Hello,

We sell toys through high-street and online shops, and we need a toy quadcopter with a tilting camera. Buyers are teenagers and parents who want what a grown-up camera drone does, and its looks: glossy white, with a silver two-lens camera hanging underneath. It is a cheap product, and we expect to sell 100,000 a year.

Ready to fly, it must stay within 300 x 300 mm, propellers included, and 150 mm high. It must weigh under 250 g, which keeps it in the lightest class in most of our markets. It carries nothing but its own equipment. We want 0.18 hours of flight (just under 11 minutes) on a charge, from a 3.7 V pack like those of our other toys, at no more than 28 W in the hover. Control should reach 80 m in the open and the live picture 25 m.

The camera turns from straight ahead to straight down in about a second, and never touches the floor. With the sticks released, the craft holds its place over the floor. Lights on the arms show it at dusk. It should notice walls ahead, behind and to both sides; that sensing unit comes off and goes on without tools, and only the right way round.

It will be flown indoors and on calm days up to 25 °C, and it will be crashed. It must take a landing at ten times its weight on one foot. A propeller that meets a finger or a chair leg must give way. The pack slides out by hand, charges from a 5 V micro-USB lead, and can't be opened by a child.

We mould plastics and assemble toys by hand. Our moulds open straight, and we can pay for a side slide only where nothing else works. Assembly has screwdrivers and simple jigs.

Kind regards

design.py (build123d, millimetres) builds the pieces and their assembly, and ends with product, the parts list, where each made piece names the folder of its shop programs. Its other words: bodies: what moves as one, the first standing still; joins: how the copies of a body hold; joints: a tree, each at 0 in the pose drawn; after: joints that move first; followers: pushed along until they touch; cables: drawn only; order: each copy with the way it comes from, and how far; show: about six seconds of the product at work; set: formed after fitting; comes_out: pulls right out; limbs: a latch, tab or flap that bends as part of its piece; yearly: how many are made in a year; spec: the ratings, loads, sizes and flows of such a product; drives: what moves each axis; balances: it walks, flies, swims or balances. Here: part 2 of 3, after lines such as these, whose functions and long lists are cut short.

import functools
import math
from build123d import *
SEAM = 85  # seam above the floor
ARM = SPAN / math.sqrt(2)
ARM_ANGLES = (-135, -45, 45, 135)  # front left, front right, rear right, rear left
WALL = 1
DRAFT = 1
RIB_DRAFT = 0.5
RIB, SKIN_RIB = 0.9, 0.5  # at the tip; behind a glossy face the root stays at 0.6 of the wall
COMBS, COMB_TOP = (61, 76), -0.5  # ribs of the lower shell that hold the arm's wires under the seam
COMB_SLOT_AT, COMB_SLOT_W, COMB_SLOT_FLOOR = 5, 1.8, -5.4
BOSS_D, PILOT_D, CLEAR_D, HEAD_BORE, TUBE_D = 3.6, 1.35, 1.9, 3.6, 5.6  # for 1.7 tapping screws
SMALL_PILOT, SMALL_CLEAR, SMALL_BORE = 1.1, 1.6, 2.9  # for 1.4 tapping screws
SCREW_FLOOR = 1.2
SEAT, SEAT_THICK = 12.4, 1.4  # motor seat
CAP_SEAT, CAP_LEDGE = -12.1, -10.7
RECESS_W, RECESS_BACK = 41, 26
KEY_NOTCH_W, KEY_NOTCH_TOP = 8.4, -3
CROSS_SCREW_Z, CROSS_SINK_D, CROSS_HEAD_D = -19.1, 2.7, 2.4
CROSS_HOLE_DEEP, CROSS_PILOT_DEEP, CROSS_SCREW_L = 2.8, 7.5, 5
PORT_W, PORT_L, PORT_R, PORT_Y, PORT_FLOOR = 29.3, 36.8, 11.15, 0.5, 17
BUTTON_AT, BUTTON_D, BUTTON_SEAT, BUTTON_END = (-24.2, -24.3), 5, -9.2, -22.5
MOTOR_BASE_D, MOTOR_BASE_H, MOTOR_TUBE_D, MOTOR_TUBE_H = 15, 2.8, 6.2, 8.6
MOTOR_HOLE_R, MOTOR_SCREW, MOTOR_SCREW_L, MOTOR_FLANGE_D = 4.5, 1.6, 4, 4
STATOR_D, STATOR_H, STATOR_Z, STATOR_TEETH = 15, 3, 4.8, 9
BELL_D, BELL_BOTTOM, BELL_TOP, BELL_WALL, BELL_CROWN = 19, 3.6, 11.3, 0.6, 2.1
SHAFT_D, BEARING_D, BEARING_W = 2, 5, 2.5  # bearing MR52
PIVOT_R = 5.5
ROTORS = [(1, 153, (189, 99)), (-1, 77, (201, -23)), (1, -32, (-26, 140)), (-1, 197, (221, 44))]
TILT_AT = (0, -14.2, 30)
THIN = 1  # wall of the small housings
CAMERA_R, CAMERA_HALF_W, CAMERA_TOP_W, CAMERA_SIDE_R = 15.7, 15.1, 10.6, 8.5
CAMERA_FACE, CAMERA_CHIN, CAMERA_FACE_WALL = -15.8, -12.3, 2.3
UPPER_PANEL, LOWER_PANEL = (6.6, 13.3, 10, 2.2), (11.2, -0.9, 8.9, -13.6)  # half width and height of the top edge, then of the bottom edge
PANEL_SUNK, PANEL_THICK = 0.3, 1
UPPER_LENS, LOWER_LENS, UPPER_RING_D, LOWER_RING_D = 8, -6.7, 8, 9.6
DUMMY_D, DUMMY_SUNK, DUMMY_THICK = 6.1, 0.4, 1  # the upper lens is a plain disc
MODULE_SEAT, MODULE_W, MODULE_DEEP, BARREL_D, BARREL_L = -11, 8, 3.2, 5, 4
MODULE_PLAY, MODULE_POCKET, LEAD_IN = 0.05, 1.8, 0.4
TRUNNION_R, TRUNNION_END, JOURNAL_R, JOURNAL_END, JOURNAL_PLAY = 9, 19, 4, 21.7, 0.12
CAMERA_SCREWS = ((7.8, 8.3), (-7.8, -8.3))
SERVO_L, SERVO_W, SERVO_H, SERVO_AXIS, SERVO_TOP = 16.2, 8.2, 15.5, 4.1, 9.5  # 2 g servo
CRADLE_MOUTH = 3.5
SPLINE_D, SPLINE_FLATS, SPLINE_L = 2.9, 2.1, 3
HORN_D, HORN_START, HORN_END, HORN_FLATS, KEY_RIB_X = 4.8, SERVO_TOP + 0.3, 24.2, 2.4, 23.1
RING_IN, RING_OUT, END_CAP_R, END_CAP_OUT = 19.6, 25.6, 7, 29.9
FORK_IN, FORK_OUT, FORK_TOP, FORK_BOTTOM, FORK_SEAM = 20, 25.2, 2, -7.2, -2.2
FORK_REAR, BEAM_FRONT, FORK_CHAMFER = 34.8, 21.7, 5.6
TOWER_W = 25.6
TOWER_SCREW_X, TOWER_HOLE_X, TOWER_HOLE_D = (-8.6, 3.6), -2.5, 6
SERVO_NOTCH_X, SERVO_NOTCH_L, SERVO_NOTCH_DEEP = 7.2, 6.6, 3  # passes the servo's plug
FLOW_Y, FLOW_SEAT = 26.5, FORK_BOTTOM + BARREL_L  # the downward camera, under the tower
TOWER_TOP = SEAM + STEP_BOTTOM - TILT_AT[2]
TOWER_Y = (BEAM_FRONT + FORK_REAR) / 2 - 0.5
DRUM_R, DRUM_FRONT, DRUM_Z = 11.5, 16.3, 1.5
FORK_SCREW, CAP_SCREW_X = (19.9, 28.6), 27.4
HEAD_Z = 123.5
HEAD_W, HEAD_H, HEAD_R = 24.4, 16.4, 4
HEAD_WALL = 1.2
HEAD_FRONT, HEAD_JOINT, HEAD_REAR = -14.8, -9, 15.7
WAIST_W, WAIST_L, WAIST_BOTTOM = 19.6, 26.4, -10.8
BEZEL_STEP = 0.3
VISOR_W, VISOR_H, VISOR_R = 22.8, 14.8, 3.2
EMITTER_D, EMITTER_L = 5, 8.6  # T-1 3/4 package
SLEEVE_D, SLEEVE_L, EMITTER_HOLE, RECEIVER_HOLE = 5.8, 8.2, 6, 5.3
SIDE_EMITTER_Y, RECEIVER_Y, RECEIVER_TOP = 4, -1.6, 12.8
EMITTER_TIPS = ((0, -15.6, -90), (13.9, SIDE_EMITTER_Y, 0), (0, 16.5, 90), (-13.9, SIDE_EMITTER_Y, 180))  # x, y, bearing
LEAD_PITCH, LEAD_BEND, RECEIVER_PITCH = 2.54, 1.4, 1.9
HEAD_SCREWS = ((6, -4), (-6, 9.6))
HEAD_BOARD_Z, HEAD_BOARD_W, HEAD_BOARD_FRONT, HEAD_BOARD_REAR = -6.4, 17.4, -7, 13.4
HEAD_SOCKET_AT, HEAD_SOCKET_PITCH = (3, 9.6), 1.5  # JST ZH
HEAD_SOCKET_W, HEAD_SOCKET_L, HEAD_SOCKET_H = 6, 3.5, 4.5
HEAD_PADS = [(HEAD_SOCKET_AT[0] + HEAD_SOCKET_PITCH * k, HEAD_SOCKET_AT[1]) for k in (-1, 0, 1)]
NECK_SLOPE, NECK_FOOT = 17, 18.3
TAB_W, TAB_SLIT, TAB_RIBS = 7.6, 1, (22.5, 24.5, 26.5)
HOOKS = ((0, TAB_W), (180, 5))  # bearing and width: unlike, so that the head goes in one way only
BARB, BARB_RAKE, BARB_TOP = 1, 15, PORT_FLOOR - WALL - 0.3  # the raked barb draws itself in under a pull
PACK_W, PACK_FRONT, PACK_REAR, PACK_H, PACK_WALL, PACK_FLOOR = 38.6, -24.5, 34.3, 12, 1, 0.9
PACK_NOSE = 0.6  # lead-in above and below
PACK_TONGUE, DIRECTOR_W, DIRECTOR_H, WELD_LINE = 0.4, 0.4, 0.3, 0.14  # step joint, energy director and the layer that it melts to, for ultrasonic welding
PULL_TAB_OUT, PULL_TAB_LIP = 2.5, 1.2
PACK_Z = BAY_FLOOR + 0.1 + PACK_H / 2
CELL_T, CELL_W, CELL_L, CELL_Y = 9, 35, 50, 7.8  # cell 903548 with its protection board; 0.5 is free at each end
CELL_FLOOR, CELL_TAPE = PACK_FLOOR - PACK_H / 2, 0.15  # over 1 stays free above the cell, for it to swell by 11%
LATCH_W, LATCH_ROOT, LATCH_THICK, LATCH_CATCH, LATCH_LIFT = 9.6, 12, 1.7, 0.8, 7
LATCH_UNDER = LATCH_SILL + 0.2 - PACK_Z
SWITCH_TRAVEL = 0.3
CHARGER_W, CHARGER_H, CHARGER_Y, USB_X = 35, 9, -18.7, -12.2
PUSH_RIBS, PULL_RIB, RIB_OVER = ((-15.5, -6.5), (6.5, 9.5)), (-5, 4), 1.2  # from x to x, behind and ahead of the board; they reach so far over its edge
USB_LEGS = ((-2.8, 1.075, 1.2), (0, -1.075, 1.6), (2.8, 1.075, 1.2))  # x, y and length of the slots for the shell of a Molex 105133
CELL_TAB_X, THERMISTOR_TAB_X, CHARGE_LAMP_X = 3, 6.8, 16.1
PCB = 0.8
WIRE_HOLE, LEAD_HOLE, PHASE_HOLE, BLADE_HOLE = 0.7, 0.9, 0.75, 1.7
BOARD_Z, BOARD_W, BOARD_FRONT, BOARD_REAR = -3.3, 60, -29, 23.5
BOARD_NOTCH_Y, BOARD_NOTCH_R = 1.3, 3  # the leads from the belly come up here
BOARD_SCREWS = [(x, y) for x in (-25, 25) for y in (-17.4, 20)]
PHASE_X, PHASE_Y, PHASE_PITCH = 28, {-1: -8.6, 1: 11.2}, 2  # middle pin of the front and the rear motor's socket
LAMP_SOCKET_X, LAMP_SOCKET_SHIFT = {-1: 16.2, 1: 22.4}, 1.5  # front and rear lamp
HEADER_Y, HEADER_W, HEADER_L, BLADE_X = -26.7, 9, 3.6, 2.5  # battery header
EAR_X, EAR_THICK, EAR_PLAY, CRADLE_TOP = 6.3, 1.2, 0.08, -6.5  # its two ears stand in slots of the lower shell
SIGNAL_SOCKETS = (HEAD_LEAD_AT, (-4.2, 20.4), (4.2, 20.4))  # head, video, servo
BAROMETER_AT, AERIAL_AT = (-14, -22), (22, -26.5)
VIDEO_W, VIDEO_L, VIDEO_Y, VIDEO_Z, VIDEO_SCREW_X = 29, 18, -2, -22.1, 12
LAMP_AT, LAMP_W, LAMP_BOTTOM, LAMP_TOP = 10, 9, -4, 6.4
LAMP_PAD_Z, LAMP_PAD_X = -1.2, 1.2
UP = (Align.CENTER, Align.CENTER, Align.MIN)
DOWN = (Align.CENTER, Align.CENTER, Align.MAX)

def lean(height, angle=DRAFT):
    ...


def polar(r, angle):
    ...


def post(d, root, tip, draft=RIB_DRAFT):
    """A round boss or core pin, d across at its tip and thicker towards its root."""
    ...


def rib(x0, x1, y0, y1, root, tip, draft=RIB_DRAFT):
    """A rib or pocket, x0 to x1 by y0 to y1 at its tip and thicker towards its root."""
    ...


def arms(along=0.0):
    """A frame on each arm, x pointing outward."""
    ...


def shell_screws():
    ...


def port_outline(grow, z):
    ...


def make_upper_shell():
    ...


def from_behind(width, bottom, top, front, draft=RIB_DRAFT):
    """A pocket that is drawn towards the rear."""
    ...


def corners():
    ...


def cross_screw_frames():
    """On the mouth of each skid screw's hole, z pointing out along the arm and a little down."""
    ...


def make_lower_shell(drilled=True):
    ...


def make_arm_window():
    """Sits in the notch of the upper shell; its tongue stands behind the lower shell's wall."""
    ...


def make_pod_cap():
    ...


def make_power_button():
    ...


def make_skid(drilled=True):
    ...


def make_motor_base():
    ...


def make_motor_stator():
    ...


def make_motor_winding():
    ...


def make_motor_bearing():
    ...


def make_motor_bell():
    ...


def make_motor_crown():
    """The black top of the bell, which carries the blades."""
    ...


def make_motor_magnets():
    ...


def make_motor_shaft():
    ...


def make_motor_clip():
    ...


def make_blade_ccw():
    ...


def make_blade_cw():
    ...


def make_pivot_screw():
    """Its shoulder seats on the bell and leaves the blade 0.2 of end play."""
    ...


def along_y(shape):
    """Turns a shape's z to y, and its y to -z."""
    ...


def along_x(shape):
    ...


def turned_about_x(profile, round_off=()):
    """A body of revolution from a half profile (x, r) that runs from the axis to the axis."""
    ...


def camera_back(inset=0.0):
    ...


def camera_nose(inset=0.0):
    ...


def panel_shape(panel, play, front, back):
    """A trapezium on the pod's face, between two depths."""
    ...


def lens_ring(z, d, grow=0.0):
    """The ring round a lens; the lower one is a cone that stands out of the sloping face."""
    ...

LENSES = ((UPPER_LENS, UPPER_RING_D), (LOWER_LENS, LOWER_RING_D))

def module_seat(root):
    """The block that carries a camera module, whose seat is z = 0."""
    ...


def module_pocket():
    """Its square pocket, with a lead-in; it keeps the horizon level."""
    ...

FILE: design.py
@functools.cache
def make_camera_front():
    seat = Pos(0, MODULE_SEAT, LOWER_LENS) * Rot(-90, 0, 0)
    with BuildPart() as room:
        add(camera_nose(THIN))
        add(seat * module_seat(CAMERA_FACE - MODULE_SEAT), mode=Mode.SUBTRACT)
        for x, z in CAMERA_SCREWS:
            add(Pos(x, 0, z) * along_y(post(3, CAMERA_FACE, 0)), mode=Mode.SUBTRACT)
        add(along_y(rib(SERVO_TOP - SERVO_H, SERVO_TOP - 1, -1.1, -1.1 + RIB, CAMERA_FACE, -SERVO_AXIS - 0.15)), mode=Mode.SUBTRACT)  # bears on the servo
    with BuildPart() as front:
        add(camera_nose())
        for panel, (z, d) in zip((UPPER_PANEL, LOWER_PANEL), LENSES):
            add(panel_shape(panel, 0, 0, PANEL_SUNK + PANEL_THICK), mode=Mode.SUBTRACT)
            add(lens_ring(z, d))
        add(room.part, mode=Mode.SUBTRACT)
        add([seat * cut for cut in module_pocket()], mode=Mode.SUBTRACT)
        add(Pos(0, 0, LOWER_LENS) * along_y(post(BARREL_D + 0.15, MODULE_SEAT + 0.5, CAMERA_FACE - 0.5)), mode=Mode.SUBTRACT)
        add(Pos(0, 0, UPPER_LENS) * along_y(post(DUMMY_D + 0.1, CAMERA_FACE - 1, CAMERA_FACE + DUMMY_SUNK + DUMMY_THICK, DRAFT)), mode=Mode.SUBTRACT)
        for x, z in CAMERA_SCREWS:
            add(Pos(x, 0, z) * along_y(post(SMALL_PILOT, 1, -6.5)), mode=Mode.SUBTRACT)
    return front.part


def make_dummy_lens():
    with BuildPart() as lens:
        Cylinder(DUMMY_D / 2, DUMMY_THICK, align=UP)
    return lens.part


@functools.cache
def make_camera_rear():
    left, right, half = SERVO_TOP - SERVO_H - 0.1, SERVO_TOP + 0.1, SERVO_W / 2 + 0.1
    with BuildPart() as cradle:  # for the servo, with a lead-in
        add(along_y(rib(left - 1.1, right + 1.1, -half - 1.1, half + 1.1, CAMERA_R, CRADLE_MOUTH)))
        add(along_y(rib(left, right, -half, half, 0, CAMERA_R + 1)), mode=Mode.SUBTRACT)
        add(along_y(rib(left, right, -half, half, CRADLE_MOUTH - 0.1, CRADLE_MOUTH + 2 * LEAD_IN, 30)), mode=Mode.SUBTRACT)
        for x, z in CAMERA_SCREWS:  # ties to the screw tubes
            add(along_y(rib(*sorted((0.75 * x, 1.2 * x)), *sorted((-0.6 * z, -0.85 * z)), CAMERA_R, CRADLE_MOUTH + 0.1)))
        for x in (left + 3, right - 3):
            add(along_y(rib(x - RIB / 2, x + RIB / 2, -half - 0.3, half + 0.3, CAMERA_R, SERVO_L - SERVO_AXIS + 0.05)))
    with BuildPart() as room:
        add(camera_back(THIN))
        add(cradle.part, mode=Mode.SUBTRACT)
        for x, z in CAMERA_SCREWS:
            add(Pos(x, 0, z) * along_y(post(SMALL_BORE + 2 * THIN, CAMERA_R, 0)), mode=Mode.SUBTRACT)
    with BuildPart() as rear:
        add(camera_back())
        add(room.part, mode=Mode.SUBTRACT)
        for x, z in CAMERA_SCREWS:
            add([Pos(x, 0, z) * along_y(hole) for hole in (post(SMALL_BORE, CAMERA_R + 1, SCREW_FLOOR), post(SMALL_CLEAR, 2, -1, 0))], mode=Mode.SUBTRACT)
    return rear.part


def camera_panel(panel, lens):
    with BuildPart() as plate:
        add(panel_shape(panel, 0.1, PANEL_SUNK, PANEL_SUNK + PANEL_THICK))
        add(lens_ring(*lens, 0.1), mode=Mode.SUBTRACT)
    return plate.part


def make_upper_panel():
    return camera_panel(UPPER_PANEL, LENSES[0])


def make_lower_panel():
    return camera_panel(LOWER_PANEL, LENSES[1])


def make_camera_module():
    with BuildPart() as module:  # looks along -z
        Box(MODULE_W, MODULE_W, MODULE_DEEP, align=UP)
        Cylinder(BARREL_D / 2, BARREL_L, align=DOWN)
        with Locations((0, 0, -BARREL_L)):
            Cone(1.9, 1, 0.5, align=UP, mode=Mode.SUBTRACT)
    return module.part


def make_servo_case():
    with BuildPart() as case:
        with BuildSketch(Plane.YZ.offset(SERVO_TOP)):
            with Locations((SERVO_L / 2 - SERVO_AXIS, 0)):
                RectangleRounded(SERVO_L, SERVO_W, 0.8)
        extrude(amount=-SERVO_H)
        add(along_x(post(SPLINE_D + 0.1, SERVO_TOP - 2.05, SERVO_TOP + 1, 0)), mode=Mode.SUBTRACT)
    return case.part


def flatted(d, flats, start, end):
    """A length of shaft along z with two flats."""
    with BuildPart() as shaft:
        with BuildSketch(Plane.XY.offset(start)):
            Circle(d / 2)
            Rectangle(flats, d + 1, mode=Mode.INTERSECT)
        extrude(amount=end - start)
    return shaft.part


def make_servo_output():
    with BuildPart() as output:
        add(along_x(post(SPLINE_D, SERVO_TOP - 2, HORN_START, 0)))
        add(along_x(flatted(SPLINE_D, SPLINE_FLATS, HORN_START, HORN_START + SPLINE_L)))
    return output.part


def make_servo_horn():
    """Ties the servo's output to the bracket through the right journal."""
    with BuildPart() as horn:
        add(along_x(post(HORN_D, HORN_START, HORN_START + SPLINE_L + 1.2)))
        add(along_x(post(3.6, HORN_START + SPLINE_L, JOURNAL_END + 0.5)))
        add(along_x(flatted(3.6, HORN_FLATS, JOURNAL_END, HORN_END)))
        add(along_x(flatted(SPLINE_D + 0.06, SPLINE_FLATS + 0.04, HORN_START, HORN_START + SPLINE_L)), mode=Mode.SUBTRACT)
    return horn.part


def fork_half(side):
    """All that lies above (1) or below (-1) the bracket's stepped seam."""
    with BuildPart() as half:
        with BuildSketch(Plane.YZ):
            Polygon(*[(-60, 0), (TRUNNION_R + 0.3, 0), (TRUNNION_R + 2.2, FORK_SEAM), (80, FORK_SEAM), (80, side * 70), (-60, side * 70)][::side], align=None)
        extrude(amount=70, both=True)
    return half.part


@functools.cache
def fork_body(side, inset=0.0):
    """The bracket's outer shape, or the room inside it, for the upper (1) or the lower half (-1)."""
    out, inner, rear, cut = FORK_OUT - inset, FORK_IN + inset, FORK_REAR - inset, FORK_CHAMFER - 0.6 * inset
    plan = [(inner, 0), (out, 0), (out, rear - cut), (out - cut, rear)]
    plan = plan + [(-x, y) for x, y in plan[::-1]] + [(-inner, BEAM_FRONT + inset), (inner, BEAM_FRONT + inset)]
    r, end = TRUNNION_R - inset, END_CAP_OUT - inset
    ring = [(RING_IN - 0.15 + inset, 0), (RING_OUT + 0.15 - inset, 0), (RING_OUT - inset, r), (RING_IN + inset, r)]
    cap = [(RING_OUT - 1.5, 0), (end + 0.12, 0), (end, END_CAP_R - inset), (RING_OUT - 1.5, END_CAP_R - inset)]
    with BuildPart() as body:
        with BuildSketch(Plane.XY.offset(FORK_SEAM)):
            Polygon(*plan, align=None)
        extrude(amount=(FORK_TOP if side > 0 else FORK_BOTTOM) - FORK_SEAM - side * inset, taper=DRAFT)
        if side < 0:
            with BuildSketch(Plane.XY.offset(FORK_SEAM)):
                Polygon(*plan, align=None)
            extrude(amount=3)
        with PolarLocations(0, 2):
            add(turned_about_x(ring, [] if inset else [(2, 0.8), (3, 0.3)]))
            add(turned_about_x(cap, [] if inset else [(2, 0.6)]))
        if side > 0:
            add(rib(inset - TOWER_W / 2 + 0.3, TOWER_W / 2 - 0.3 - inset, BEAM_FRONT + inset + 0.45, rear - 0.45, FORK_SEAM, TOWER_TOP - inset, 0.7))
            with BuildSketch(Plane.XZ.offset(-BEAM_FRONT - 2)):
                with Locations((0, DRUM_Z)):
                    Circle(DRUM_R - inset)
                    Rectangle(2 * (DRUM_R - inset), 2 * DRUM_R, align=(Align.CENTER, Align.MAX))
            extrude(amount=BEAM_FRONT + 2 - DRUM_FRONT - inset, mode=Mode.ADD)
            with BuildSketch(Plane.YZ):
                Polygon((DRUM_FRONT + inset, FORK_SEAM), (DRUM_FRONT + inset + lean(20), FORK_SEAM + 20), (DRUM_FRONT - 1, FORK_SEAM + 20), (DRUM_FRONT - 1, FORK_SEAM), align=None)
            extrude(amount=DRUM_R + 1, both=True, mode=Mode.SUBTRACT)
        else:
            add(rib(inset - DRUM_R + 0.1, DRUM_R - 0.1 - inset, DRUM_FRONT + inset + 0.1, BEAM_FRONT + 2, FORK_SEAM, FORK_BOTTOM + inset, DRAFT))
        add(fork_half(side), mode=Mode.INTERSECT)
    return body.part


def fork_screws():
    """x, y and the height of the seam at each of the bracket's four screws."""
    return [(side * FORK_SCREW[0], FORK_SCREW[1], FORK_SEAM) for side in (1, -1)] + [(side * CAP_SCREW_X, 0, 0) for side in (1, -1)]


def journal_seats():
    return along_x(post(2 * (JOURNAL_R + JOURNAL_PLAY), -JOURNAL_END, JOURNAL_END, 0))


def key_rib(side):
    """Holds a flat of the servo horn."""
    return rib(KEY_RIB_X - 0.55, KEY_RIB_X + 0.55, -3, 3, side * TRUNNION_R, side * (HORN_FLATS / 2 + 0.02)).fuse(rib(KEY_RIB_X, RING_OUT, -2.9, 2.9, side * TRUNNION_R, side * (HORN_FLATS / 2 + 0.02)))


def cap_webs(side, width):
    """Fill the middle of each end cap, round its screw."""
    return [rib(*sorted((x * (RING_OUT - THIN + 0.2), x * END_CAP_OUT)), -width / 2, width / 2, side * TRUNNION_R, 0) for x in (1, -1)]


def servo_lead_notch():
    """The plug goes up through the tower's roof; the lead then lies in the side wall's notch."""
    return rib(SERVO_NOTCH_X, TOWER_W / 2 + 1, TOWER_Y - SERVO_NOTCH_L / 2, TOWER_Y + SERVO_NOTCH_L / 2, TOWER_TOP + 2, TOWER_TOP - SERVO_NOTCH_DEEP, 2)


def tower_screws():
    return [(x, TOWER_Y) for x in TOWER_SCREW_X]


@functools.cache
def make_upper_bracket():
    with BuildPart() as room:
        add(fork_body(1, THIN))
        add([key_rib(1), *cap_webs(1, SMALL_BORE + 2)], mode=Mode.SUBTRACT)
        for x, y, z in fork_screws()[:2]:
            add(Pos(x, y) * post(SMALL_BORE + 2 * RIB, FORK_TOP, z), mode=Mode.SUBTRACT)
            add(rib(*sorted((x, 1.3 * x)), y - 1.5, y + 8, FORK_TOP, z), mode=Mode.SUBTRACT)
        with Locations(*tower_screws()):
            add(post(BOSS_D, TOWER_TOP, TOWER_TOP - 5.6), mode=Mode.SUBTRACT)
    with BuildPart() as bracket:
        add(fork_body(1))
        add(Pos(TOWER_HOLE_X, TOWER_Y) * post(TOWER_HOLE_D + 2 * THIN - 0.1, TOWER_TOP, TOWER_TOP + WALL, DRAFT))  # spigot in the belly
        add([room.part, journal_seats(), servo_lead_notch(), Pos(TOWER_HOLE_X, TOWER_Y) * post(TOWER_HOLE_D, TOWER_TOP - 2, TOWER_TOP + 2, 0)], mode=Mode.SUBTRACT)
        for x, y, z in fork_screws():
            add([Pos(x, y) * post(SMALL_BORE, 10, z + SCREW_FLOOR), Pos(x, y) * post(SMALL_CLEAR, z - 1, z + 2, 0)], mode=Mode.SUBTRACT)
        with Locations(*tower_screws()):
            add(post(PILOT_D, TOWER_TOP + 1, TOWER_TOP - 4.6), mode=Mode.SUBTRACT)
    return bracket.part


@functools.cache
def make_lower_bracket():
    seat, floor, ledge = Pos(0, FLOW_Y, FLOW_SEAT), FORK_BOTTOM + THIN - FLOW_SEAT, MODULE_W / 2 - 0.6
    with BuildPart() as holder:  # for the downward camera
        add(module_seat(floor - 0.5))
        add([*module_pocket(), rib(-ledge, ledge, -ledge, ledge, 1, floor - 1)], mode=Mode.SUBTRACT)
    with BuildPart() as room:
        add(fork_body(-1, THIN))
        add([key_rib(-1), *cap_webs(-1, 3.2)], mode=Mode.SUBTRACT)
        for x, y, z in fork_screws()[:2]:
            add(Pos(x, y) * post(3.2, FORK_BOTTOM, z), mode=Mode.SUBTRACT)
            add(rib(*sorted((x, 1.3 * x)), y - RIB / 2, y + RIB / 2, FORK_BOTTOM, z - 0.5), mode=Mode.SUBTRACT)
    with BuildPart() as bracket:
        add(fork_body(-1))
        add([room.part, journal_seats(), seat * post(BARREL_D + 0.15, 0, -BARREL_L - 0.5)], mode=Mode.SUBTRACT)
        add(seat * holder.part)
        for x, y, z in fork_screws():
            add(Pos(x, y) * post(SMALL_PILOT, z + 1, z - 4.3), mode=Mode.SUBTRACT)
    return bracket.part


# ---------------------------------------------------------------- head

def head_section(inset, y):
    """The head's outline across y; its sides lean in from the seam."""
    w, h = HEAD_W / 2 - inset, HEAD_H / 2 - inset
    half = [(w - lean(h), y, h), (w, y, 0), (w - lean(h), y, -h)]
    outline = Face(Wire.make_polygon(half + [(-x, y, z) for x, _, z in half[::-1]]))
    return outline.fillet_2d(HEAD_R - inset, [v for v in outline.vertices() if abs(v.Z) > 1])


@functools.cache
def head_body(side, inset=0.0):
    front, rear = HEAD_JOINT - 3 * inset, HEAD_REAR - inset
    with BuildPart() as body:
        extrude(head_section(inset, front), amount=rear - front, dir=(0, 1, 0))
        add(rib(-20, 20, front + lean(10), rear - lean(10), 0, side * 10, DRAFT), mode=Mode.INTERSECT)
        if side < 0:
            with BuildSketch(Plane.XY.offset(-HEAD_H / 2 + 2.2)):
                with Locations((0, PORT_Y)):
                    RectangleRounded(WAIST_W - 2 * inset, WAIST_L - 2 * inset, 6 - inset)
                with Locations((0, HEAD_JOINT + 0.2 + inset)):
                    Rectangle(40, 20, align=(Align.CENTER, Align.MAX), mode=Mode.SUBTRACT)
            extrude(amount=WAIST_BOTTOM + HEAD_H / 2 - 2.2 + inset, taper=DRAFT)
    return body.part


def emitter_frames():
    """On the flange of each infrared emitter, x pointing out."""
    return [Pos(x, y) * Rot(0, 0, bearing) * Pos(-EMITTER_L, 0) for x, y, bearing in EMITTER_TIPS]


def emitter_holes():
    return [frame * along_x(post(EMITTER_HOLE, 3, EMITTER_L + 1, 0)) for frame in emitter_frames()[1:]]


def head_socket_hole(wide_end, narrow_end):
    """The opening under the head's socket."""
    x, y = HEAD_SOCKET_W / 2 + 0.3, HEAD_SOCKET_L / 2 + 0.3
    return Pos(*HEAD_SOCKET_AT) * rib(-x, x, -y, y, wide_end, narrow_end, DRAFT)


@functools.cache
def make_head_top():
    with BuildPart() as room:
        add(head_body(1, HEAD_WALL))
        with Locations(*HEAD_SCREWS):
            add(post(BOSS_D, HEAD_H / 2, 0), mode=Mode.SUBTRACT)
    with BuildPart() as top:
        add(head_body(1))
        add([room.part, *emitter_holes(), Pos(0, RECEIVER_Y) * post(RECEIVER_HOLE, 5, HEAD_H, 0)], mode=Mode.SUBTRACT)
        with Locations(*HEAD_SCREWS):  # the bosses reach down to the board
            add(post(BOSS_D - 2 * lean(HEAD_BOARD_Z + PCB, RIB_DRAFT), 0, HEAD_BOARD_Z + PCB))
            add(post(PILOT_D, HEAD_BOARD_Z, HEAD_BOARD_Z + 8), mode=Mode.SUBTRACT)
    return top.part


@functools.cache
def make_head_bottom():
    with BuildPart() as room:
        add(head_body(-1, HEAD_WALL))
        with Locations(*HEAD_SCREWS):
            add(post(BOSS_D + 0.2, WAIST_BOTTOM, HEAD_BOARD_Z), mode=Mode.SUBTRACT)
    with BuildPart() as bottom:
        add(head_body(-1))
        add([room.part, *emitter_holes()], mode=Mode.SUBTRACT)
        with Locations(*HEAD_SCREWS):
            add(post(CLEAR_D, HEAD_BOARD_Z + 1, WAIST_BOTTOM - 1), mode=Mode.SUBTRACT)
        add(head_socket_hole(WAIST_BOTTOM + HEAD_WALL + 0.1, WAIST_BOTTOM - 0.1), mode=Mode.SUBTRACT)
    return bottom.part


def bezel_section(inset, y):
    with BuildSketch(Plane.XZ.offset(-y)) as section:
        RectangleRounded(HEAD_W - 2 * inset, HEAD_H - 2 * inset, HEAD_R - inset)
    return section.sketch


@functools.cache
def make_head_bezel():
    with BuildPart() as bezel:
        extrude(bezel_section(-BEZEL_STEP, HEAD_JOINT), amount=HEAD_JOINT - HEAD_FRONT, taper=DRAFT)
        fillet(bezel.faces().sort_by(Axis.Y)[0].edges(), 0.5)
        extrude(bezel_section(HEAD_WALL + 0.12, HEAD_JOINT), amount=-1.8)  # spigot in the two halves
        extrude(bezel_section(2 * HEAD_WALL + 0.12, HEAD_JOINT + 1.8), amount=HEAD_JOINT + 1.8 - HEAD_FRONT - 2, taper=DRAFT, mode=Mode.SUBTRACT)
        with BuildSketch(Plane.XZ.offset(-HEAD_FRONT)):
            RectangleRounded(VISOR_W + 0.2, VISOR_H + 0.2, VISOR_R)
        extrude(amount=-0.9, mode=Mode.SUBTRACT)
        add(along_y(post(EMITTER_HOLE, HEAD_FRONT, HEAD_JOINT, 0)), mode=Mode.SUBTRACT)
    return bezel.part


def make_head_visor():
    with BuildPart() as visor:
        with BuildSketch(Plane.XZ.offset(-HEAD_FRONT - 0.9)):
            RectangleRounded(VISOR_W, VISOR_H, VISOR_R)
            Circle(EMITTER_HOLE / 2, mode=Mode.SUBTRACT)
        extrude(amount=1.2)
    return visor.part


@functools.cache
def neck_body(inset=0.0):
    top = HEAD_Z + WAIST_BOTTOM - SEAM - inset
    with BuildPart() as neck:
        extrude(port_outline(-0.15 - inset, NECK_FOOT), amount=top - NECK_FOOT, taper=NECK_SLOPE)
        extrude(port_outline(-0.15 - inset, NECK_FOOT), amount=PORT_FLOOR - NECK_FOOT - 4 * inset)
    return neck.part


def tab_slits():
    face, top = PORT_W / 2 - 0.15, HEAD_Z + WAIST_BOTTOM - SEAM - THIN - 0.1
    return [Pos(0, PORT_Y) * rib(*sorted((sx * (face - 4.4), sx * (face + 1))), *sorted((sy * TAB_W / 2, sy * (TAB_W / 2 + TAB_SLIT))), BARB_TOP - 3, top) for sx, sy in corners()]


@functools.cache
def make_head_neck():
    """Plugs into the port; pressing the two ribbed tabs frees its hooks."""
    face, top = PORT_W / 2 - 0.15, HEAD_Z + WAIST_BOTTOM - SEAM
    tip = BARB_TOP + lean(BARB - 0.1, BARB_RAKE)
    with BuildSketch(Plane.XZ) as hook:
        Polygon((face - THIN - 0.08, NECK_FOOT + 0.3), (face - THIN, BARB_TOP - 2.2), (face - 0.2, BARB_TOP - 2.2), (face + BARB, tip - 0.5), (face + BARB, tip), (face + 0.1, BARB_TOP), (face, BARB_TOP),
                (face, PORT_FLOOR), (face - 0.5, NECK_FOOT + 0.3), align=None)
    with BuildPart() as grips:
        with BuildSketch(Plane.XZ):
            for z in TAB_RIBS:
                x = face - lean(z - NECK_FOOT, NECK_SLOPE)
                Polygon((x - 0.3, z), (x - 0.3, z - 1.2), (x + lean(1.2, NECK_SLOPE), z - 1.2), (x + lean(1.2, NECK_SLOPE), z), align=None)
        extrude(amount=TAB_W / 2 - 0.3, both=True)
    with BuildPart() as neck:
        add(neck_body())
        fillet(neck.faces().sort_by(Axis.Z)[-1].edges(), 0.6)
        add(neck_body(THIN), mode=Mode.SUBTRACT)
        with Locations((0, PORT_Y)):
            with PolarLocations(0, 2):
                add(grips.solids())
        for bearing, width in HOOKS:
            extrude(Pos(0, PORT_Y) * Rot(0, 0, bearing) * hook.sketch, amount=width / 2 + 0.1, both=True)
        add(tab_slits(), mode=Mode.SUBTRACT)
        with BuildSketch(Plane.XY.offset(top)):  # fills the waist under the bezel
            with Locations((0, PORT_Y)):
                RectangleRounded(WAIST_W, WAIST_L, 6)
            with Locations((0, HEAD_JOINT + 0.1)):
                Rectangle(40, 40, align=(Align.CENTER, Align.MIN), mode=Mode.SUBTRACT)
        extrude(amount=-WAIST_BOTTOM - HEAD_H / 2 - BEZEL_STEP - 0.1, taper=DRAFT)
        with Locations((0, 0, top)):
            with Locations(*HEAD_SCREWS):
                Hole(CLEAR_D / 2, 2)
        add(head_socket_hole(top - THIN - 0.1, top + 0.1), mode=Mode.SUBTRACT)
    return neck.part


def dome_package():
    """A T-1 3/4 package along z, its flange on z = 0."""
    with BuildPart() as package:
        Cylinder(EMITTER_D / 2, EMITTER_L, align=UP)
        fillet(package.edges().sort_by(Axis.Z)[-1], EMITTER_D / 2 - 0.2)
        Cylinder(SLEEVE_D / 2, 1, align=UP)
    return package.part


def make_emitter():
    """Its black sleeve keeps stray light from the receiver."""
    with BuildPart() as emitter:
        add(along_x(post(SLEEVE_D, 0, SLEEVE_L, 0)))
        add(along_x(post(EMITTER_D + 0.2, EMITTER_L - EMITTER_D / 2, EMITTER_L, 0)), mode=Mode.SUBTRACT)
        add(along_x(dome_package()))
        for y in (LEAD_PITCH / 2, -LEAD_PITCH / 2):  # leads bent down to the board
            add([rib(-LEAD_BEND - 0.25, 0.2, y - 0.25, y + 0.25, -0.25, 0.25, 0), rib(-LEAD_BEND - 0.25, -LEAD_BEND + 0.25, y - 0.25, y + 0.25, 0, HEAD_BOARD_Z - 0.7, 0)])
    return emitter.part


def make_receiver():
    with BuildPart() as receiver:
        add(Pos(0, 0, RECEIVER_TOP - EMITTER_L) * dome_package())
        for x, _ in receiver_pads():
            add(rib(x - 0.25, x + 0.25, -0.25, 0.25, RECEIVER_TOP - EMITTER_L + 0.2, HEAD_BOARD_Z - 0.7, 0))
    return receiver.part


def emitter_pads():
    return [[tuple((frame * Pos(-LEAD_BEND, side * LEAD_PITCH / 2)).position)[:2] for side in (1, -1)] for frame in emitter_frames()]


def receiver_pads():
    """Output, ground and supply."""
    return [(k * RECEIVER_PITCH, RECEIVER_Y) for k in (-1, 0, 1)]


# ---------------------------------------------------------------- battery and boards

def pack_body(side, inset=0.0):
    with BuildPart() as body:
        with BuildSketch():
            with Locations((0, (PACK_FRONT + PACK_REAR) / 2)):
                RectangleRounded(PACK_W - 2 * inset, PACK_REAR - PACK_FRONT - 2 * inset, 1.5 - inset)
        extrude(amount=side * (PACK_H / 2 - inset * PACK_FLOOR / PACK_WALL), taper=DRAFT)
        if not inset:
            with BuildSketch(Plane.YZ):
                Polygon(*[(PACK_FRONT + y, side * (PACK_H / 2 - z)) for y, z in ((0, PACK_NOSE), (2 * PACK_NOSE, 0), (0, -PACK_NOSE))][::side], align=None)
            extrude(amount=PACK_W, both=True, mode=Mode.SUBTRACT)
    return body.part


def pack_outline(inset):
    with BuildSketch() as outline:
        with Locations((0, (PACK_FRONT + PACK_REAR) / 2)):
            RectangleRounded(PACK_W - 2 * inset, PACK_REAR - PACK_FRONT - 2 * inset, 1.5 - inset)
    return outline.sketch


def pack_ports(side):
    """Halves of the openings for the power socket, the micro-USB socket and the charge lamp."""
    return [rib(x - w / 2, x + w / 2, PACK_FRONT - 1, PACK_FRONT + PACK_WALL + 0.3, -side, side * h / 2, DRAFT) for x, w, h in ((0, 9.3, 4.7), (USB_X, 7.6, 2.55), (CHARGE_LAMP_X, 2.4, 2.4))]

def pack_half(side, tongue=PACK_TONGUE):
    face, back, root, tip = CHARGER_Y - PCB - 0.1, CHARGER_Y + 0.1, side * (PACK_H / 2 - 0.5), side * (CHARGER_H / 2 - RIB_OVER)
    with BuildPart() as half:
        add(pack_body(side))
        if side < 0:
            extrude(pack_outline(PACK_WALL / 2), amount=tongue)
        extrude(pack_outline(PACK_WALL if side < 0 else PACK_WALL / 2 - 0.03), amount=PACK_TONGUE, mode=Mode.SUBTRACT)
        add([pack_body(side, PACK_WALL), *pack_ports(side)], mode=Mode.SUBTRACT)
        for x in (-1, 1):  # ribs ahead of the charging board's ends
            add(rib(*sorted((x * (CHARGER_W / 2 - 0.8), x * (PACK_W / 2 - 0.6))), face - RIB, face, root, side * 1))
        # Ribs at the two sockets take the push and the pull of their plugs off the board, with a lead-in
        add([rib(*span, back, back + RIB, root, tip) for span in PUSH_RIBS])
        add(rib(*PULL_RIB, face - RIB, face, root, tip))
        add(rib(PUSH_RIBS[0][0], PUSH_RIBS[1][1], face + 0.02, back - 0.02, tip - side * 0.1, tip + side * LEAD_IN, 40), mode=Mode.SUBTRACT)
    return half.part


@functools.cache
def make_battery_lid():
    """Its key stops the pack, and runs on as a tab: thumb on the tab and finger under the latch, the pack is drawn."""
    half, roof, top, end = KEY_NOTCH_W / 2 - 0.3, PACK_H / 2, KEY_NOTCH_TOP - 0.3 - PACK_Z, PACK_REAR + PULL_TAB_OUT
    with BuildPart() as lid:
        add(pack_half(1))
        add(rib(-half, half, RECESS_BACK + 0.1, end, roof - 0.1, top, DRAFT))
        add(rib(0.1 - half, half - 0.1, end - 1.3, end - 0.1, top - 0.1, top + PULL_TAB_LIP, DRAFT))
        add(rib(-half, half, PACK_REAR - 0.4, PACK_REAR + 0.02, roof - 0.1, 0))  # drafted the other way, for the steel under the tab
        add(rib(RIB - half, half - RIB, RECESS_BACK + 0.1 + RIB, PACK_REAR - PACK_WALL - 0.3, roof - 1, top - PACK_FLOOR), mode=Mode.SUBTRACT)
    return lid.part


def latch_gap():
    root = LATCH_ROOT + LATCH_THICK + 0.3
    taper = lean(PACK_REAR - root, RIB_DRAFT)
    return from_behind(LATCH_W + 2, LATCH_UNDER + LATCH_THICK + taper, -PACK_H / 2 - taper, root)


def energy_director():
    """A ridge on the tongue, between the ports. The weld starts at its crest, and it spreads over the tongue as the lid sinks onto the rim."""
    middle, foot = 0.75 * PACK_WALL, Pos(0, 0, PACK_TONGUE - WELD_LINE)
    with BuildPart() as ridge:
        extrude(foot * pack_outline(middle - DIRECTOR_W / 2), amount=DIRECTOR_H, taper=30)
        extrude(foot * pack_outline(middle + DIRECTOR_W / 2), amount=DIRECTOR_H, taper=-30, mode=Mode.SUBTRACT)
        add(pack_ports(-1), mode=Mode.SUBTRACT)
    return ridge.part


@functools.cache
def make_battery_tray(welded=True):
    under, back = LATCH_UNDER, RECESS_BACK - WALL - 0.3
    with BuildPart() as latch:  # lift its thumb piece to draw the pack
        with BuildSketch(Plane.YZ):
            Polygon((LATCH_ROOT, -PACK_H / 2 + 0.1), (LATCH_ROOT + 0.1, under), (back - 3, under), (back - 0.5, under - 0.2 - LATCH_CATCH), (back, under - 0.2 - LATCH_CATCH), (back, under),
                    (PACK_REAR - 3.2, under), (PACK_REAR - 2.2, under - 1.2), (PACK_REAR - 1.1, under - 1.2), (PACK_REAR - 1, -PACK_H / 2 + 0.1), align=None)
        extrude(amount=LATCH_W, both=True)
        add(rib(-LATCH_W / 2, LATCH_W / 2, 0, PACK_REAR, 0, under - 2), mode=Mode.INTERSECT)
    with BuildPart() as tray:
        add([pack_half(-1, PACK_TONGUE if welded else PACK_TONGUE - WELD_LINE), latch.part])
        add(latch_gap(), mode=Mode.SUBTRACT)
        if not welded:
            add(energy_director())
    return tray.part


def make_cell():
    with BuildPart() as cell:
        Box(CELL_W, CELL_L, CELL_T)
        fillet(cell.edges().filter_by(Axis.Y), 2)
        with Locations((0, -CELL_L / 2)), GridLocations(2 * CELL_TAB_X, 1, 2, 1):  # folded tabs
            Box(3, CELL_Y - CELL_L / 2 - CHARGER_Y, 3, align=(Align.CENTER, Align.MAX, Align.CENTER))
        with Locations((THERMISTOR_TAB_X, -CELL_L / 2)):
            Box(1, CELL_Y - CELL_L / 2 - CHARGER_Y, 1, align=(Align.CENTER, Align.MAX, Align.CENTER))
    return cell.part


def make_cell_pad():
    with BuildPart() as pad:
        Box(20, 40, CELL_TAPE, align=UP)
    return pad.part


def bare_board(width, low, high, thick, radius, holes=()):
    with BuildPart() as board:
        with BuildSketch():
            with Locations((0, (low + high) / 2)):
                RectangleRounded(width, high - low, radius)
            for places, d in holes:
                with Locations(*places):
                    Circle(d / 2, mode=Mode.SUBTRACT)
        extrude(amount=thick)
    return board.part


def phase_pads(sx, sy):
    """The pins of a motor's socket, from pin 1 on."""
    return [(sx * PHASE_X, PHASE_Y[sy] - sx * k * PHASE_PITCH) for k in (-1, 0, 1)]


def lamp_socket_at(sx, sy):
    return sx * LAMP_SOCKET_X[sy], BOARD_NOTCH_Y + sx * LAMP_SOCKET_SHIFT


def make_flight_board():
    phases, notches = [pad for corner in corners() for pad in phase_pads(*corner)], [(side * BOARD_W / 2, BOARD_NOTCH_Y) for side in (1, -1)]
    return bare_board(BOARD_W, BOARD_FRONT, BOARD_REAR, PCB, 3,
                      [(BOARD_SCREWS, 2), ([(BLADE_X, HEADER_Y), (-BLADE_X, HEADER_Y)], BLADE_HOLE), (phases, PHASE_HOLE), ([AERIAL_AT], WIRE_HOLE), (notches, 2 * BOARD_NOTCH_R)])


def make_head_board():
    leads = [pad for pair in emitter_pads() for pad in pair] + receiver_pads()
    return bare_board(HEAD_BOARD_W, HEAD_BOARD_FRONT, HEAD_BOARD_REAR, PCB, 1.5, [(HEAD_SCREWS, 2), (leads, LEAD_HOLE), (HEAD_PADS, WIRE_HOLE)])


def make_lamp_board():
    return bare_board(LAMP_W, LAMP_BOTTOM, LAMP_TOP, PCB, 0.5, [([(LAMP_PAD_X, LAMP_PAD_Z), (-LAMP_PAD_X, LAMP_PAD_Z)], WIRE_HOLE)])


def make_charging_board():
    with BuildPart() as board:
        add(bare_board(CHARGER_W, -CHARGER_H / 2, CHARGER_H / 2, PCB, 0.5))
        with BuildSketch():
            for x, y, length in USB_LEGS:
                with Locations((USB_X + x, y)):
                    SlotOverall(length, 0.5)
        extrude(amount=PCB, mode=Mode.SUBTRACT)
    return board.part


def make_video_module():
    with BuildPart() as module:
        add(bare_board(VIDEO_W, -VIDEO_L / 2, VIDEO_L / 2, PCB, 1, [([(VIDEO_SCREW_X, 0), (-VIDEO_SCREW_X, 0)], 2)]))
        with Locations((0, -2, PCB)):
            Box(16, 12, 1.8, align=UP)  # shield over encoder and Wi-Fi chip
        with Locations((0, VIDEO_L / 2 - 1.8, PCB)):
            with GridLocations(8, 1, 3, 1):
                Box(6, 3, 1.6, align=UP)  # sockets: two cameras, supply and data
    return module.part


def make_battery_header():
    """Hangs under the flight board, its ears in the shell's cradle; its blades point to the rear."""
    drop = PACK_Z - BOARD_Z
    with BuildPart() as ears:
        with Locations((0, 0, drop - 2.5)):
            Box(2 * EAR_X, EAR_THICK, 7, align=UP)
        chamfer(ears.faces().sort_by(Axis.Z)[0].edges(), LEAD_IN)
    with BuildPart() as blade_:
        Box(0.6, 4, 2.4, align=(Align.CENTER, Align.MIN, Align.CENTER))
        chamfer(blade_.faces().sort_by(Axis.Y)[-1].edges(), 0.25)
    with BuildPart() as header:
        Box(HEADER_W, HEADER_L, 2.5 - drop, align=DOWN)
        add(ears.part)
        with GridLocations(2 * BLADE_X, 1, 2, 1):
            Cylinder(0.75, PCB + 0.8, align=UP)
            add(Pos(0, HEADER_L / 2, drop) * blade_.part)
    return header.part


def make_battery_socket():
    deep = CHARGER_Y - PCB - PACK_FRONT
    with BuildPart() as socket:
        Box(9, 4.4, deep, align=UP)
        with Locations((0, 0, deep)), GridLocations(2 * BLADE_X, 1, 2, 1):
            Box(0.6, 3, 4.2, align=DOWN, mode=Mode.SUBTRACT)  # between sprung contacts
            add(rib(-0.3, 0.3, -1.5, 1.5, 0.1, -0.7, 30), mode=Mode.SUBTRACT)
    return socket.part


def make_usb_socket():
    deep = CHARGER_Y - PCB - PACK_FRONT
    with BuildPart() as socket:  # USB micro-B, 6.9 x 1.85 inside
        with BuildSketch():
            RectangleRounded(7.5, 2.45, 0.6)
        extrude(amount=deep)
        with Locations((0, 0, deep)):
            Box(6.9, 1.85, 3.5, align=DOWN, mode=Mode.SUBTRACT)
        with Locations((0, 0.3, 1)):
            Box(5, 0.6, deep - 1.6, align=UP)
        for x, y, length in USB_LEGS:  # legs of the shell; they end within the board, clear of the cell
            with Locations((x, y)):
                Box(length - 0.4, 0.25, PCB - 0.1, align=DOWN)
    return socket.part


def sh_socket(ways):
    with BuildPart() as socket:  # JST SH, top entry
        Box(ways + 2, 2.9, 4.25, align=UP)
        with Locations((0, 0, 4.25)):
            Box(ways + 1, 1.9, 3.2, align=DOWN, mode=Mode.SUBTRACT)
            with Locations(((ways - 1) / 2, 1.1)):
                Box(0.8, 0.8, 3.2, align=DOWN, mode=Mode.SUBTRACT)  # key
    return socket.part


def sh_plug(ways):
    with BuildPart() as plug:
        with Locations((0, 0, 1.05)):
            Box(ways + 1.03, 1.9, 3.2, align=UP)
            with Locations(((ways - 1) / 2, 1.05)):
                Box(0.7, 0.7, 3.2, align=UP)
        with Locations((0, 0, 4.25)):
            Box(ways + 1.6, 2.6, 1.6, align=UP)
    return plug.part


def make_signal_socket():
    return sh_socket(4)


def make_signal_plug():
    return sh_plug(4)


def make_lamp_socket():
    return sh_socket(2)


def make_lamp_plug():
    return sh_plug(2)


def make_motor_socket():
    with BuildPart() as socket:  # PH 2.0 pattern, three ways, top entry; its origin is the middle pin
        with Locations((0, -0.55)):
            Box(7.9, 4.5, 6, align=UP)
        with GridLocations(PHASE_PITCH, 1, 3, 1):
            Box(0.5, 0.5, PCB + 1.5, align=DOWN)
        with Locations((0, -0.3, 6)):
            Box(6.8, 3, 4.8, align=DOWN, mode=Mode.SUBTRACT)
            with Locations((0, -2)):
                Box(3, 1.2, 4.8, align=DOWN, mode=Mode.SUBTRACT)  # key
    return socket.part


def make_motor_plug():
    with BuildPart() as plug:
        with Locations((0, -0.3, 6)):
            Box(6.83, 3, 4.8, align=DOWN)
            with Locations((0, -1.9)):
                Box(2.8, 0.9, 4.8, align=DOWN)
            with Locations((0, -0.4)):
                Box(7.6, 3.9, 1.6, align=UP)
    return plug.part


def make_head_socket():
    with BuildPart() as socket:  # JST ZH, three ways, top entry; it hangs under the head board
        Box(HEAD_SOCKET_W, HEAD_SOCKET_L, HEAD_SOCKET_H, align=DOWN)
        with GridLocations(HEAD_SOCKET_PITCH, 1, 3, 1):
            Cylinder(0.25, PCB + 1, align=UP)
        with Locations((0, 0, -HEAD_SOCKET_H)):
            Box(4.5, 2.4, 3.5, align=UP, mode=Mode.SUBTRACT)
            with Locations((1.5, 1.3)):
                Box(0.8, 0.9, 3.5, align=UP, mode=Mode.SUBTRACT)  # key
    return socket.part


def make_head_plug():
    with BuildPart() as plug:
        with Locations((0, 0, -HEAD_SOCKET_H)):
            Box(4.53, 2.4, 3.5, align=UP)
            with Locations((1.5, 1.25)):
                Box(0.7, 0.8, 3.5, align=UP)
            Box(5.4, 3.2, 1.5, align=DOWN)
    return plug.part


def make_barometer_foam():
    with BuildPart() as foam:
        Box(7, 7, 4, align=UP)
        Box(4, 4, 2.2, align=UP, mode=Mode.SUBTRACT)
    return foam.part


def make_switch_body():
    with BuildPart() as body:  # tactile switch 6 x 6 x 4.3
        Box(6, 6, 3.5, align=UP)
        with Locations((0, 0, 3.5)):
            Hole(1.85, 0.8 + SWITCH_TRAVEL)
        with GridLocations(7.5, 4.5, 2, 2):
            Box(1.5, 0.7, 0.3, align=UP)
    return body.part


def make_switch_plunger():
    with BuildPart() as plunger:
        with Locations((0, 0, 2.7)):
            Cylinder(1.75, 1.6, align=UP)
        chamfer(plunger.edges().sort_by(Axis.Z)[-1], 0.15)
    return plunger.part


def pan_screw(d, length, head_d, head_h, point):
    with BuildPart() as screw:
        Cylinder(head_d / 2, head_h, align=UP)
        fillet(screw.edges().sort_by(Axis.Z)[-1], 0.45 * head_h)
        Cylinder(d / 2, length - point, align=DOWN)
        with Locations((0, 0, -length)):
            Cone(0.15 if point > 0.5 else d / 2 - point, d / 2, point, align=UP)
        with Locations((0, 0, head_h)):
            for turn in (0, 90):  # cross recess
                Box(0.55 * head_d, 0.13 * head_d, 0.6 * head_h, rotation=(0, 0, turn), align=DOWN, mode=Mode.SUBTRACT)
    return screw.part


def make_shell_screw():
    return pan_screw(1.7, 5, 3.2, 1.4, 1.36)


def make_head_screw():
    return pan_screw(1.7, 10, 3.2, 1.4, 1.36)


def make_small_screw():
    return pan_screw(1.4, 5, 2.7, 1.16, 1.12)


def make_skid_screw():
    """Countersunk tapping screw 1.4; z = 0 is the mouth of its hole."""
    top, head = (CROSS_HEAD_D - CROSS_SINK_D) / 2, CROSS_HEAD_D / 2
    with BuildPart() as screw:
        with BuildSketch(Plane.XZ):
            Polygon((0, top - CROSS_SCREW_L), (0.15, top - CROSS_SCREW_L), (0.7, top - CROSS_SCREW_L + 1), (0.7, top - head + 0.7), (head, top), (0, top), align=None)
        revolve(axis=Axis.Z)
        with Locations((0, 0, top)):
            for turn in (0, 90):  # cross recess
                Box(1.3, 0.35, 0.45, rotation=(0, 0, turn), align=DOWN, mode=Mode.SUBTRACT)
    return screw.part


def make_motor_screw():
    with BuildPart() as screw:
        add(pan_screw(MOTOR_SCREW, MOTOR_SCREW_L, 3, 1.3, 0.2))
        Cylinder(MOTOR_FLANGE_D / 2, 0.4, align=UP)
    return screw.part


# ---------------------------------------------------------------- places

SHELL = Pos(0, 0, SEAM)
CAMERA = Pos(*TILT_AT)
HEAD = Pos(0, 0, HEAD_Z)
PACK = SHELL * Pos(0, 0, PACK_Z)
BOARD = SHELL * Pos(0, 0, BOARD_Z)
CHARGER = PACK * Pos(0, CHARGER_Y) * Rot(90, 0, 0)
SWITCH = BOARD * Pos(*BUTTON_AT) * Rot(180, 0, 0)
PODS = [SHELL * pod for pod in arms(ARM)]
MOTORS = [pod * Pos(0, 0, SEAT) for pod in PODS]
LAMPS = [pod * Pos(LAMP_AT, 0) * Rot(90, 90, 0) for pod in PODS]
BELLS = [Pos(motor.position) * Rot(0, 0, bearing) for motor, (_, bearing, _) in zip(MOTORS, ROTORS)]
PIVOTS = [bell * Pos(side * PIVOT_R, 0, BELL_TOP) for bell in BELLS for side in (1, -1)]
BLADE_BEARINGS = [bearing for _, _, pair in ROTORS for bearing in pair]
BLADE_SENSES = [sense for sense, _, _ in ROTORS for _ in range(2)]
BLADES = [Pos(pivot.position) * Rot(0, 0, bearing) for pivot, bearing in zip(PIVOTS, BLADE_BEARINGS)]
ARM_CORNERS = [tuple(round(math.copysign(1, v)) for v in polar(1, angle)) for angle in ARM_ANGLES]
SOCKETS = [BOARD * Pos(*place, PCB) for place in SIGNAL_SOCKETS]
MOTOR_SOCKETS = [BOARD * Pos(*phase_pads(sx, sy)[1], PCB) * Rot(0, 0, -90 * sx) for sx, sy in ARM_CORNERS]
LAMP_SOCKETS = [BOARD * Pos(*lamp_socket_at(*corner), PCB) for corner in ARM_CORNERS]
MODULES = [CAMERA * Pos(0, MODULE_SEAT, LOWER_LENS) * Rot(-90, 0, 0), CAMERA * Pos(0, FLOW_Y, FLOW_SEAT)]  # ahead, down
HEAD_SOCKET = HEAD * Pos(*HEAD_SOCKET_AT, HEAD_BOARD_Z)
ROTOR_NAMES = ("front left rotor", "front right rotor", "rear right rotor", "rear left rotor")
FROM_BELOW = Rot(180, 0, 0)

if __name__ == "__main__":
    skid, window, cap = make_skid(), make_arm_window(), make_pod_cap()
    motor_base, motor_stator, motor_winding, motor_bearing = make_motor_base(), make_motor_stator(), make_motor_winding(), make_motor_bearing()
    motor_bell, motor_magnets, motor_shaft, motor_clip = make_motor_bell(), make_motor_magnets(), make_motor_shaft(), make_motor_clip()
    pivot_screw, shell_screw, small_screw = make_pivot_screw(), make_shell_screw(), make_small_screw()
    motor_screw, head_screw, emitter, module = make_motor_screw(), make_head_screw(), make_emitter(), make_camera_module()
    lamp_board, socket, plug, motor_crown = make_lamp_board(), make_signal_socket(), make_signal_plug(), make_motor_crown()
    motor_socket, motor_plug, lamp_socket, lamp_plug = make_motor_socket(), make_motor_plug(), make_lamp_socket(), make_lamp_plug()
    assembly = Compound(children=[
        SHELL * make_lower_shell(),  # Lower shell-1
        SHELL * make_upper_shell(),  # Upper shell-1
        *[pod * window for pod in PODS],  # Arm window
        *[pod * Pos(0, 0, CAP_SEAT) * Rot(0, 0, 45) * cap for pod in PODS],  # Pod cap
        *[Rot(0, 0, turn) * skid for turn in (0, 180)],  # Skid
        *[SHELL * place * Pos(0, 0, -SCREW_FLOOR) * FROM_BELOW * shell_screw for place in shell_screws()],  # Shell screw
        *[SHELL * place * make_skid_screw() for place in cross_screw_frames()],  # Skid screw
        *[motor * motor_base for motor in MOTORS],  # Motor base
        *[motor * motor_stator for motor in MOTORS],  # Motor stator
        *[motor * motor_winding for motor in MOTORS],  # Motor winding
        *[motor * Pos(0, 0, z) * motor_bearing for motor in MOTORS for z in (0, MOTOR_TUBE_H - BEARING_W)],  # Motor bearing
        *[bell * motor_bell for bell in BELLS],  # Motor bell
        *[bell * motor_crown for bell in BELLS],  # Motor crown
        *[bell * motor_magnets for bell in BELLS],  # Motor magnets
        *[bell * motor_shaft for bell in BELLS],  # Motor shaft
        *[bell * motor_clip for bell in BELLS],  # Motor clip
        *[motor * Pos(*polar(MOTOR_HOLE_R, 120 * k), -SEAT_THICK) * FROM_BELOW * motor_screw for motor in MOTORS for k in range(3)],  # Motor screw
        *[place * make_blade_ccw() for place, sense in zip(BLADES, BLADE_SENSES) if sense > 0],  # Blade CCW
        *[place * make_blade_cw() for place, sense in zip(BLADES, BLADE_SENSES) if sense < 0],  # Blade CW
        *[pivot * pivot_screw for pivot in PIVOTS],  # Pivot screw
        *[lamp * lamp_board for lamp in LAMPS],  # Lamp board
        BOARD * make_flight_board(),  # Flight board-1
        *[BOARD * Pos(x, y, PCB) * shell_screw for x, y in BOARD_SCREWS],  # Board screw
        BOARD * Pos(0, HEADER_Y) * make_battery_header(),  # Battery header-1
        BOARD * Pos(*BAROMETER_AT, PCB) * make_barometer_foam(),  # Barometer foam-1
        *[place * socket for place in SOCKETS],  # Signal socket
        *[place * plug for place in SOCKETS],  # Signal plug
        *[place * motor_socket for place in MOTOR_SOCKETS],  # Motor socket
        *[place * motor_plug for place in MOTOR_SOCKETS],  # Motor plug
        *[place * lamp_socket for place in LAMP_SOCKETS],  # Lamp socket
        *[place * lamp_plug for place in LAMP_SOCKETS],  # Lamp plug
        SWITCH * make_switch_body(),  # Switch body-1
        SWITCH * make_switch_plunger(),  # Switch plunger-1
        SHELL * Pos(*BUTTON_AT, BUTTON_SEAT) * make_power_button(),  # Power button-1
        SHELL * Pos(0, VIDEO_Y, VIDEO_Z) * make_video_module(),  # Video module-1
        *[SHELL * Pos(side * VIDEO_SCREW_X, VIDEO_Y, VIDEO_Z + PCB) * shell_screw for side in (1, -1)],  # Video screw
        CAMERA * make_upper_bracket(),  # Upper bracket-1
        CAMERA * make_lower_bracket(),  # Lower bracket-1
        *[CAMERA * Pos(x, y, z + SCREW_FLOOR) * small_screw for x, y, z in fork_screws()],  # Bracket screw
        *[CAMERA * Pos(x, y, TOWER_TOP + WALL) * shell_screw for x, y in tower_screws()],  # Tower screw
        CAMERA * make_camera_front(),  # Camera front-1
        CAMERA * make_camera_rear(),  # Camera rear-1
        CAMERA * make_upper_panel(),  # Upper panel-1
        CAMERA * make_lower_panel(),  # Lower panel-1
        CAMERA * Pos(0, CAMERA_FACE + DUMMY_SUNK, UPPER_LENS) * Rot(-90, 0, 0) * make_dummy_lens(),  # Dummy lens-1
        *[place * module for place in MODULES],  # Camera module
        *[CAMERA * Pos(x, SCREW_FLOOR, z) * Rot(-90, 0, 0) * small_screw for x, z in CAMERA_SCREWS],  # Camera screw
        CAMERA * make_servo_case(),  # Servo case-1
        CAMERA * make_servo_output(),  # Servo output-1
        CAMERA * make_servo_horn(),  # Servo horn-1
        SHELL * make_head_neck(),  # Head neck-1
        HEAD * make_head_bottom(),  # Head bottom-1
        HEAD * make_head_top(),  # Head top-1
        HEAD * make_head_bezel(),  # Head bezel-1
        HEAD * make_head_visor(),  # Head visor-1
        HEAD * Pos(0, 0, HEAD_BOARD_Z) * make_head_board(),  # Head board-1
        HEAD_SOCKET * make_head_socket(),  # Head socket-1
        HEAD_SOCKET * make_head_plug(),  # Head plug-1
        *[HEAD * place * emitter for place in emitter_frames()],  # Infrared emitter
        HEAD * Pos(0, RECEIVER_Y) * make_receiver(),  # Infrared receiver-1
        *[HEAD * Pos(x, y, WAIST_BOTTOM - THIN) * FROM_BELOW * head_screw for x, y in HEAD_SCREWS],  # Head screw
        PACK * make_battery_tray(),  # Battery tray-1
        PACK * make_battery_lid(),  # Battery lid-1
        PACK * Pos(0, CELL_Y, CELL_FLOOR + CELL_TAPE + CELL_T / 2) * make_cell(),  # Cell-1
        PACK * Pos(0, CELL_Y, CELL_FLOOR) * make_cell_pad(),  # Cell pad-1
        CHARGER * make_charging_board(),  # Charging board-1
        CHARGER * Pos(0, 0, PCB) * make_battery_socket(),  # Battery socket-1
        CHARGER * Pos(USB_X, 0, PCB) * make_usb_socket(),  # USB socket-1
    ])


# ---------------------------------------------------------------- product

def at(place, x=0.0, y=0.0, z=0.0):
    return [round(v, 2) for v in (place * Pos(x, y, z)).position]


def copies(name, *numbers):
    return [f"{name}-{n}" for n in numbers]


def every(name, count):
    return copies(name, *range(1, count + 1))


def lead(d, colour, points, first=None, last=None, on_camera=0):
    """A wire through points; the first few of them ride on the camera."""
    spots = [Vector(*p) for p in points]
    ways = [(spots[min(k + 1, len(spots) - 1)] - p).normalized() + (p - spots[max(k - 1, 0)]).normalized() if 0 < k < len(spots) - 1 else None for k, p in enumerate(spots)]
    ways[0], ways[-1] = Vector(first) if first else spots[1] - spots[0], Vector(last) if last else spots[-1] - spots[-2]
    through = [["camera" if k < on_camera else "airframe", [round(v, 2) for v in p], [round(v, 2) for v in way.normalized()]] for k, (p, way) in enumerate(zip(spots, ways))]
    return {"d": d, "finish": f"{colour} plastic", "through": through}


SIGNAL_CORES, SIGNAL_PINS = ("red", "dark red", "black"), (-1.5, -0.5, 0.5)  # plus, signal and ground, along a JST SH plug
PLUG_TOP, MOTOR_PLUG_TOP = 5.85, 7.6


def through_combs(arm, side, column, z):
    """Along an arm towards the body, in one of the two columns of the combs' slots."""
    return [at(arm, along, side * (COMB_SLOT_AT + column * COMB_SLOT_W / 4), z) for along in (COMBS[1] + 3, *COMBS[::-1], COMBS[0] - 2)]


def arm_leads(k):
    """Three phases and the lamp's pair, from a pod through the combs of its arm to their plugs."""
    arm, (sx, sy) = SHELL * arms()[k], ARM_CORNERS[k]
    side, leads = -sx * sy, []  # the flank of the arm that leads to the sockets
    for n, ((x, y), colour) in enumerate(zip(sorted(phase_pads(sx, sy), key=lambda pad: -abs(pad[1])), ("red", "yellow", "black"))):
        lateral, high, top = side * (n - 1), 0.95 * n, BOARD_Z + PCB + MOTOR_PLUG_TOP
        run = [at(arm, ARM - 5.8, lateral, SEAT + STATOR_Z - 1.2), at(arm, ARM - 7.8, 1.1 * lateral, SEAT - 1), at(arm, ARM - 11, 1.3 * lateral + side, 3), *through_combs(arm, side, 1, high - 4.7),
               at(arm, 47, side * 5.5, 1.5 + high), at(SHELL, x - sx * 0.5, sy * 21, top + 1.6 + high), at(SHELL, x - sx * (0.3 + high), y + sy * 3, top + 2.4 + 0.5 * high), at(SHELL, x, y, top)]
        leads.append(lead(0.9, colour, run, (0, 0, -1), (0, 0, -1)))
    for n, colour in enumerate(("red", "black")):
        lateral, high, pin = (2 * n - 1) * LAMP_PAD_X, 0.8 * n, n - 0.5
        run = [at(arm, ARM + LAMP_AT, lateral, LAMP_PAD_Z), at(arm, ARM - 9, lateral, LAMP_PAD_Z), *through_combs(arm, side, -1, high - 4.7), at(arm, 46, side * 2, 2 + high), at(arm, 33, side * 2, 8 + high),
               at(LAMP_SOCKETS[k], pin, sy * 3.5, PLUG_TOP + 3.5 + high), at(LAMP_SOCKETS[k], pin, 0, PLUG_TOP)]
        leads.append(lead(0.7, colour, run, last=(0, 0, -1)))
    return leads


def through_bracket(y, z):
    """From the left journal along the fork to the foot of the tower, at a height z in the fork."""
    return [at(CAMERA, -17.5, y, z / 2.4 + 0.9), at(CAMERA, -21.6, y + 1.4, z / 2.4 + 0.9), at(CAMERA, -22.5, 7, z), at(CAMERA, -22.6, 22, z), at(CAMERA, -19.5, 24.6, z), at(CAMERA, -11, 25.2, z + 0.3)]
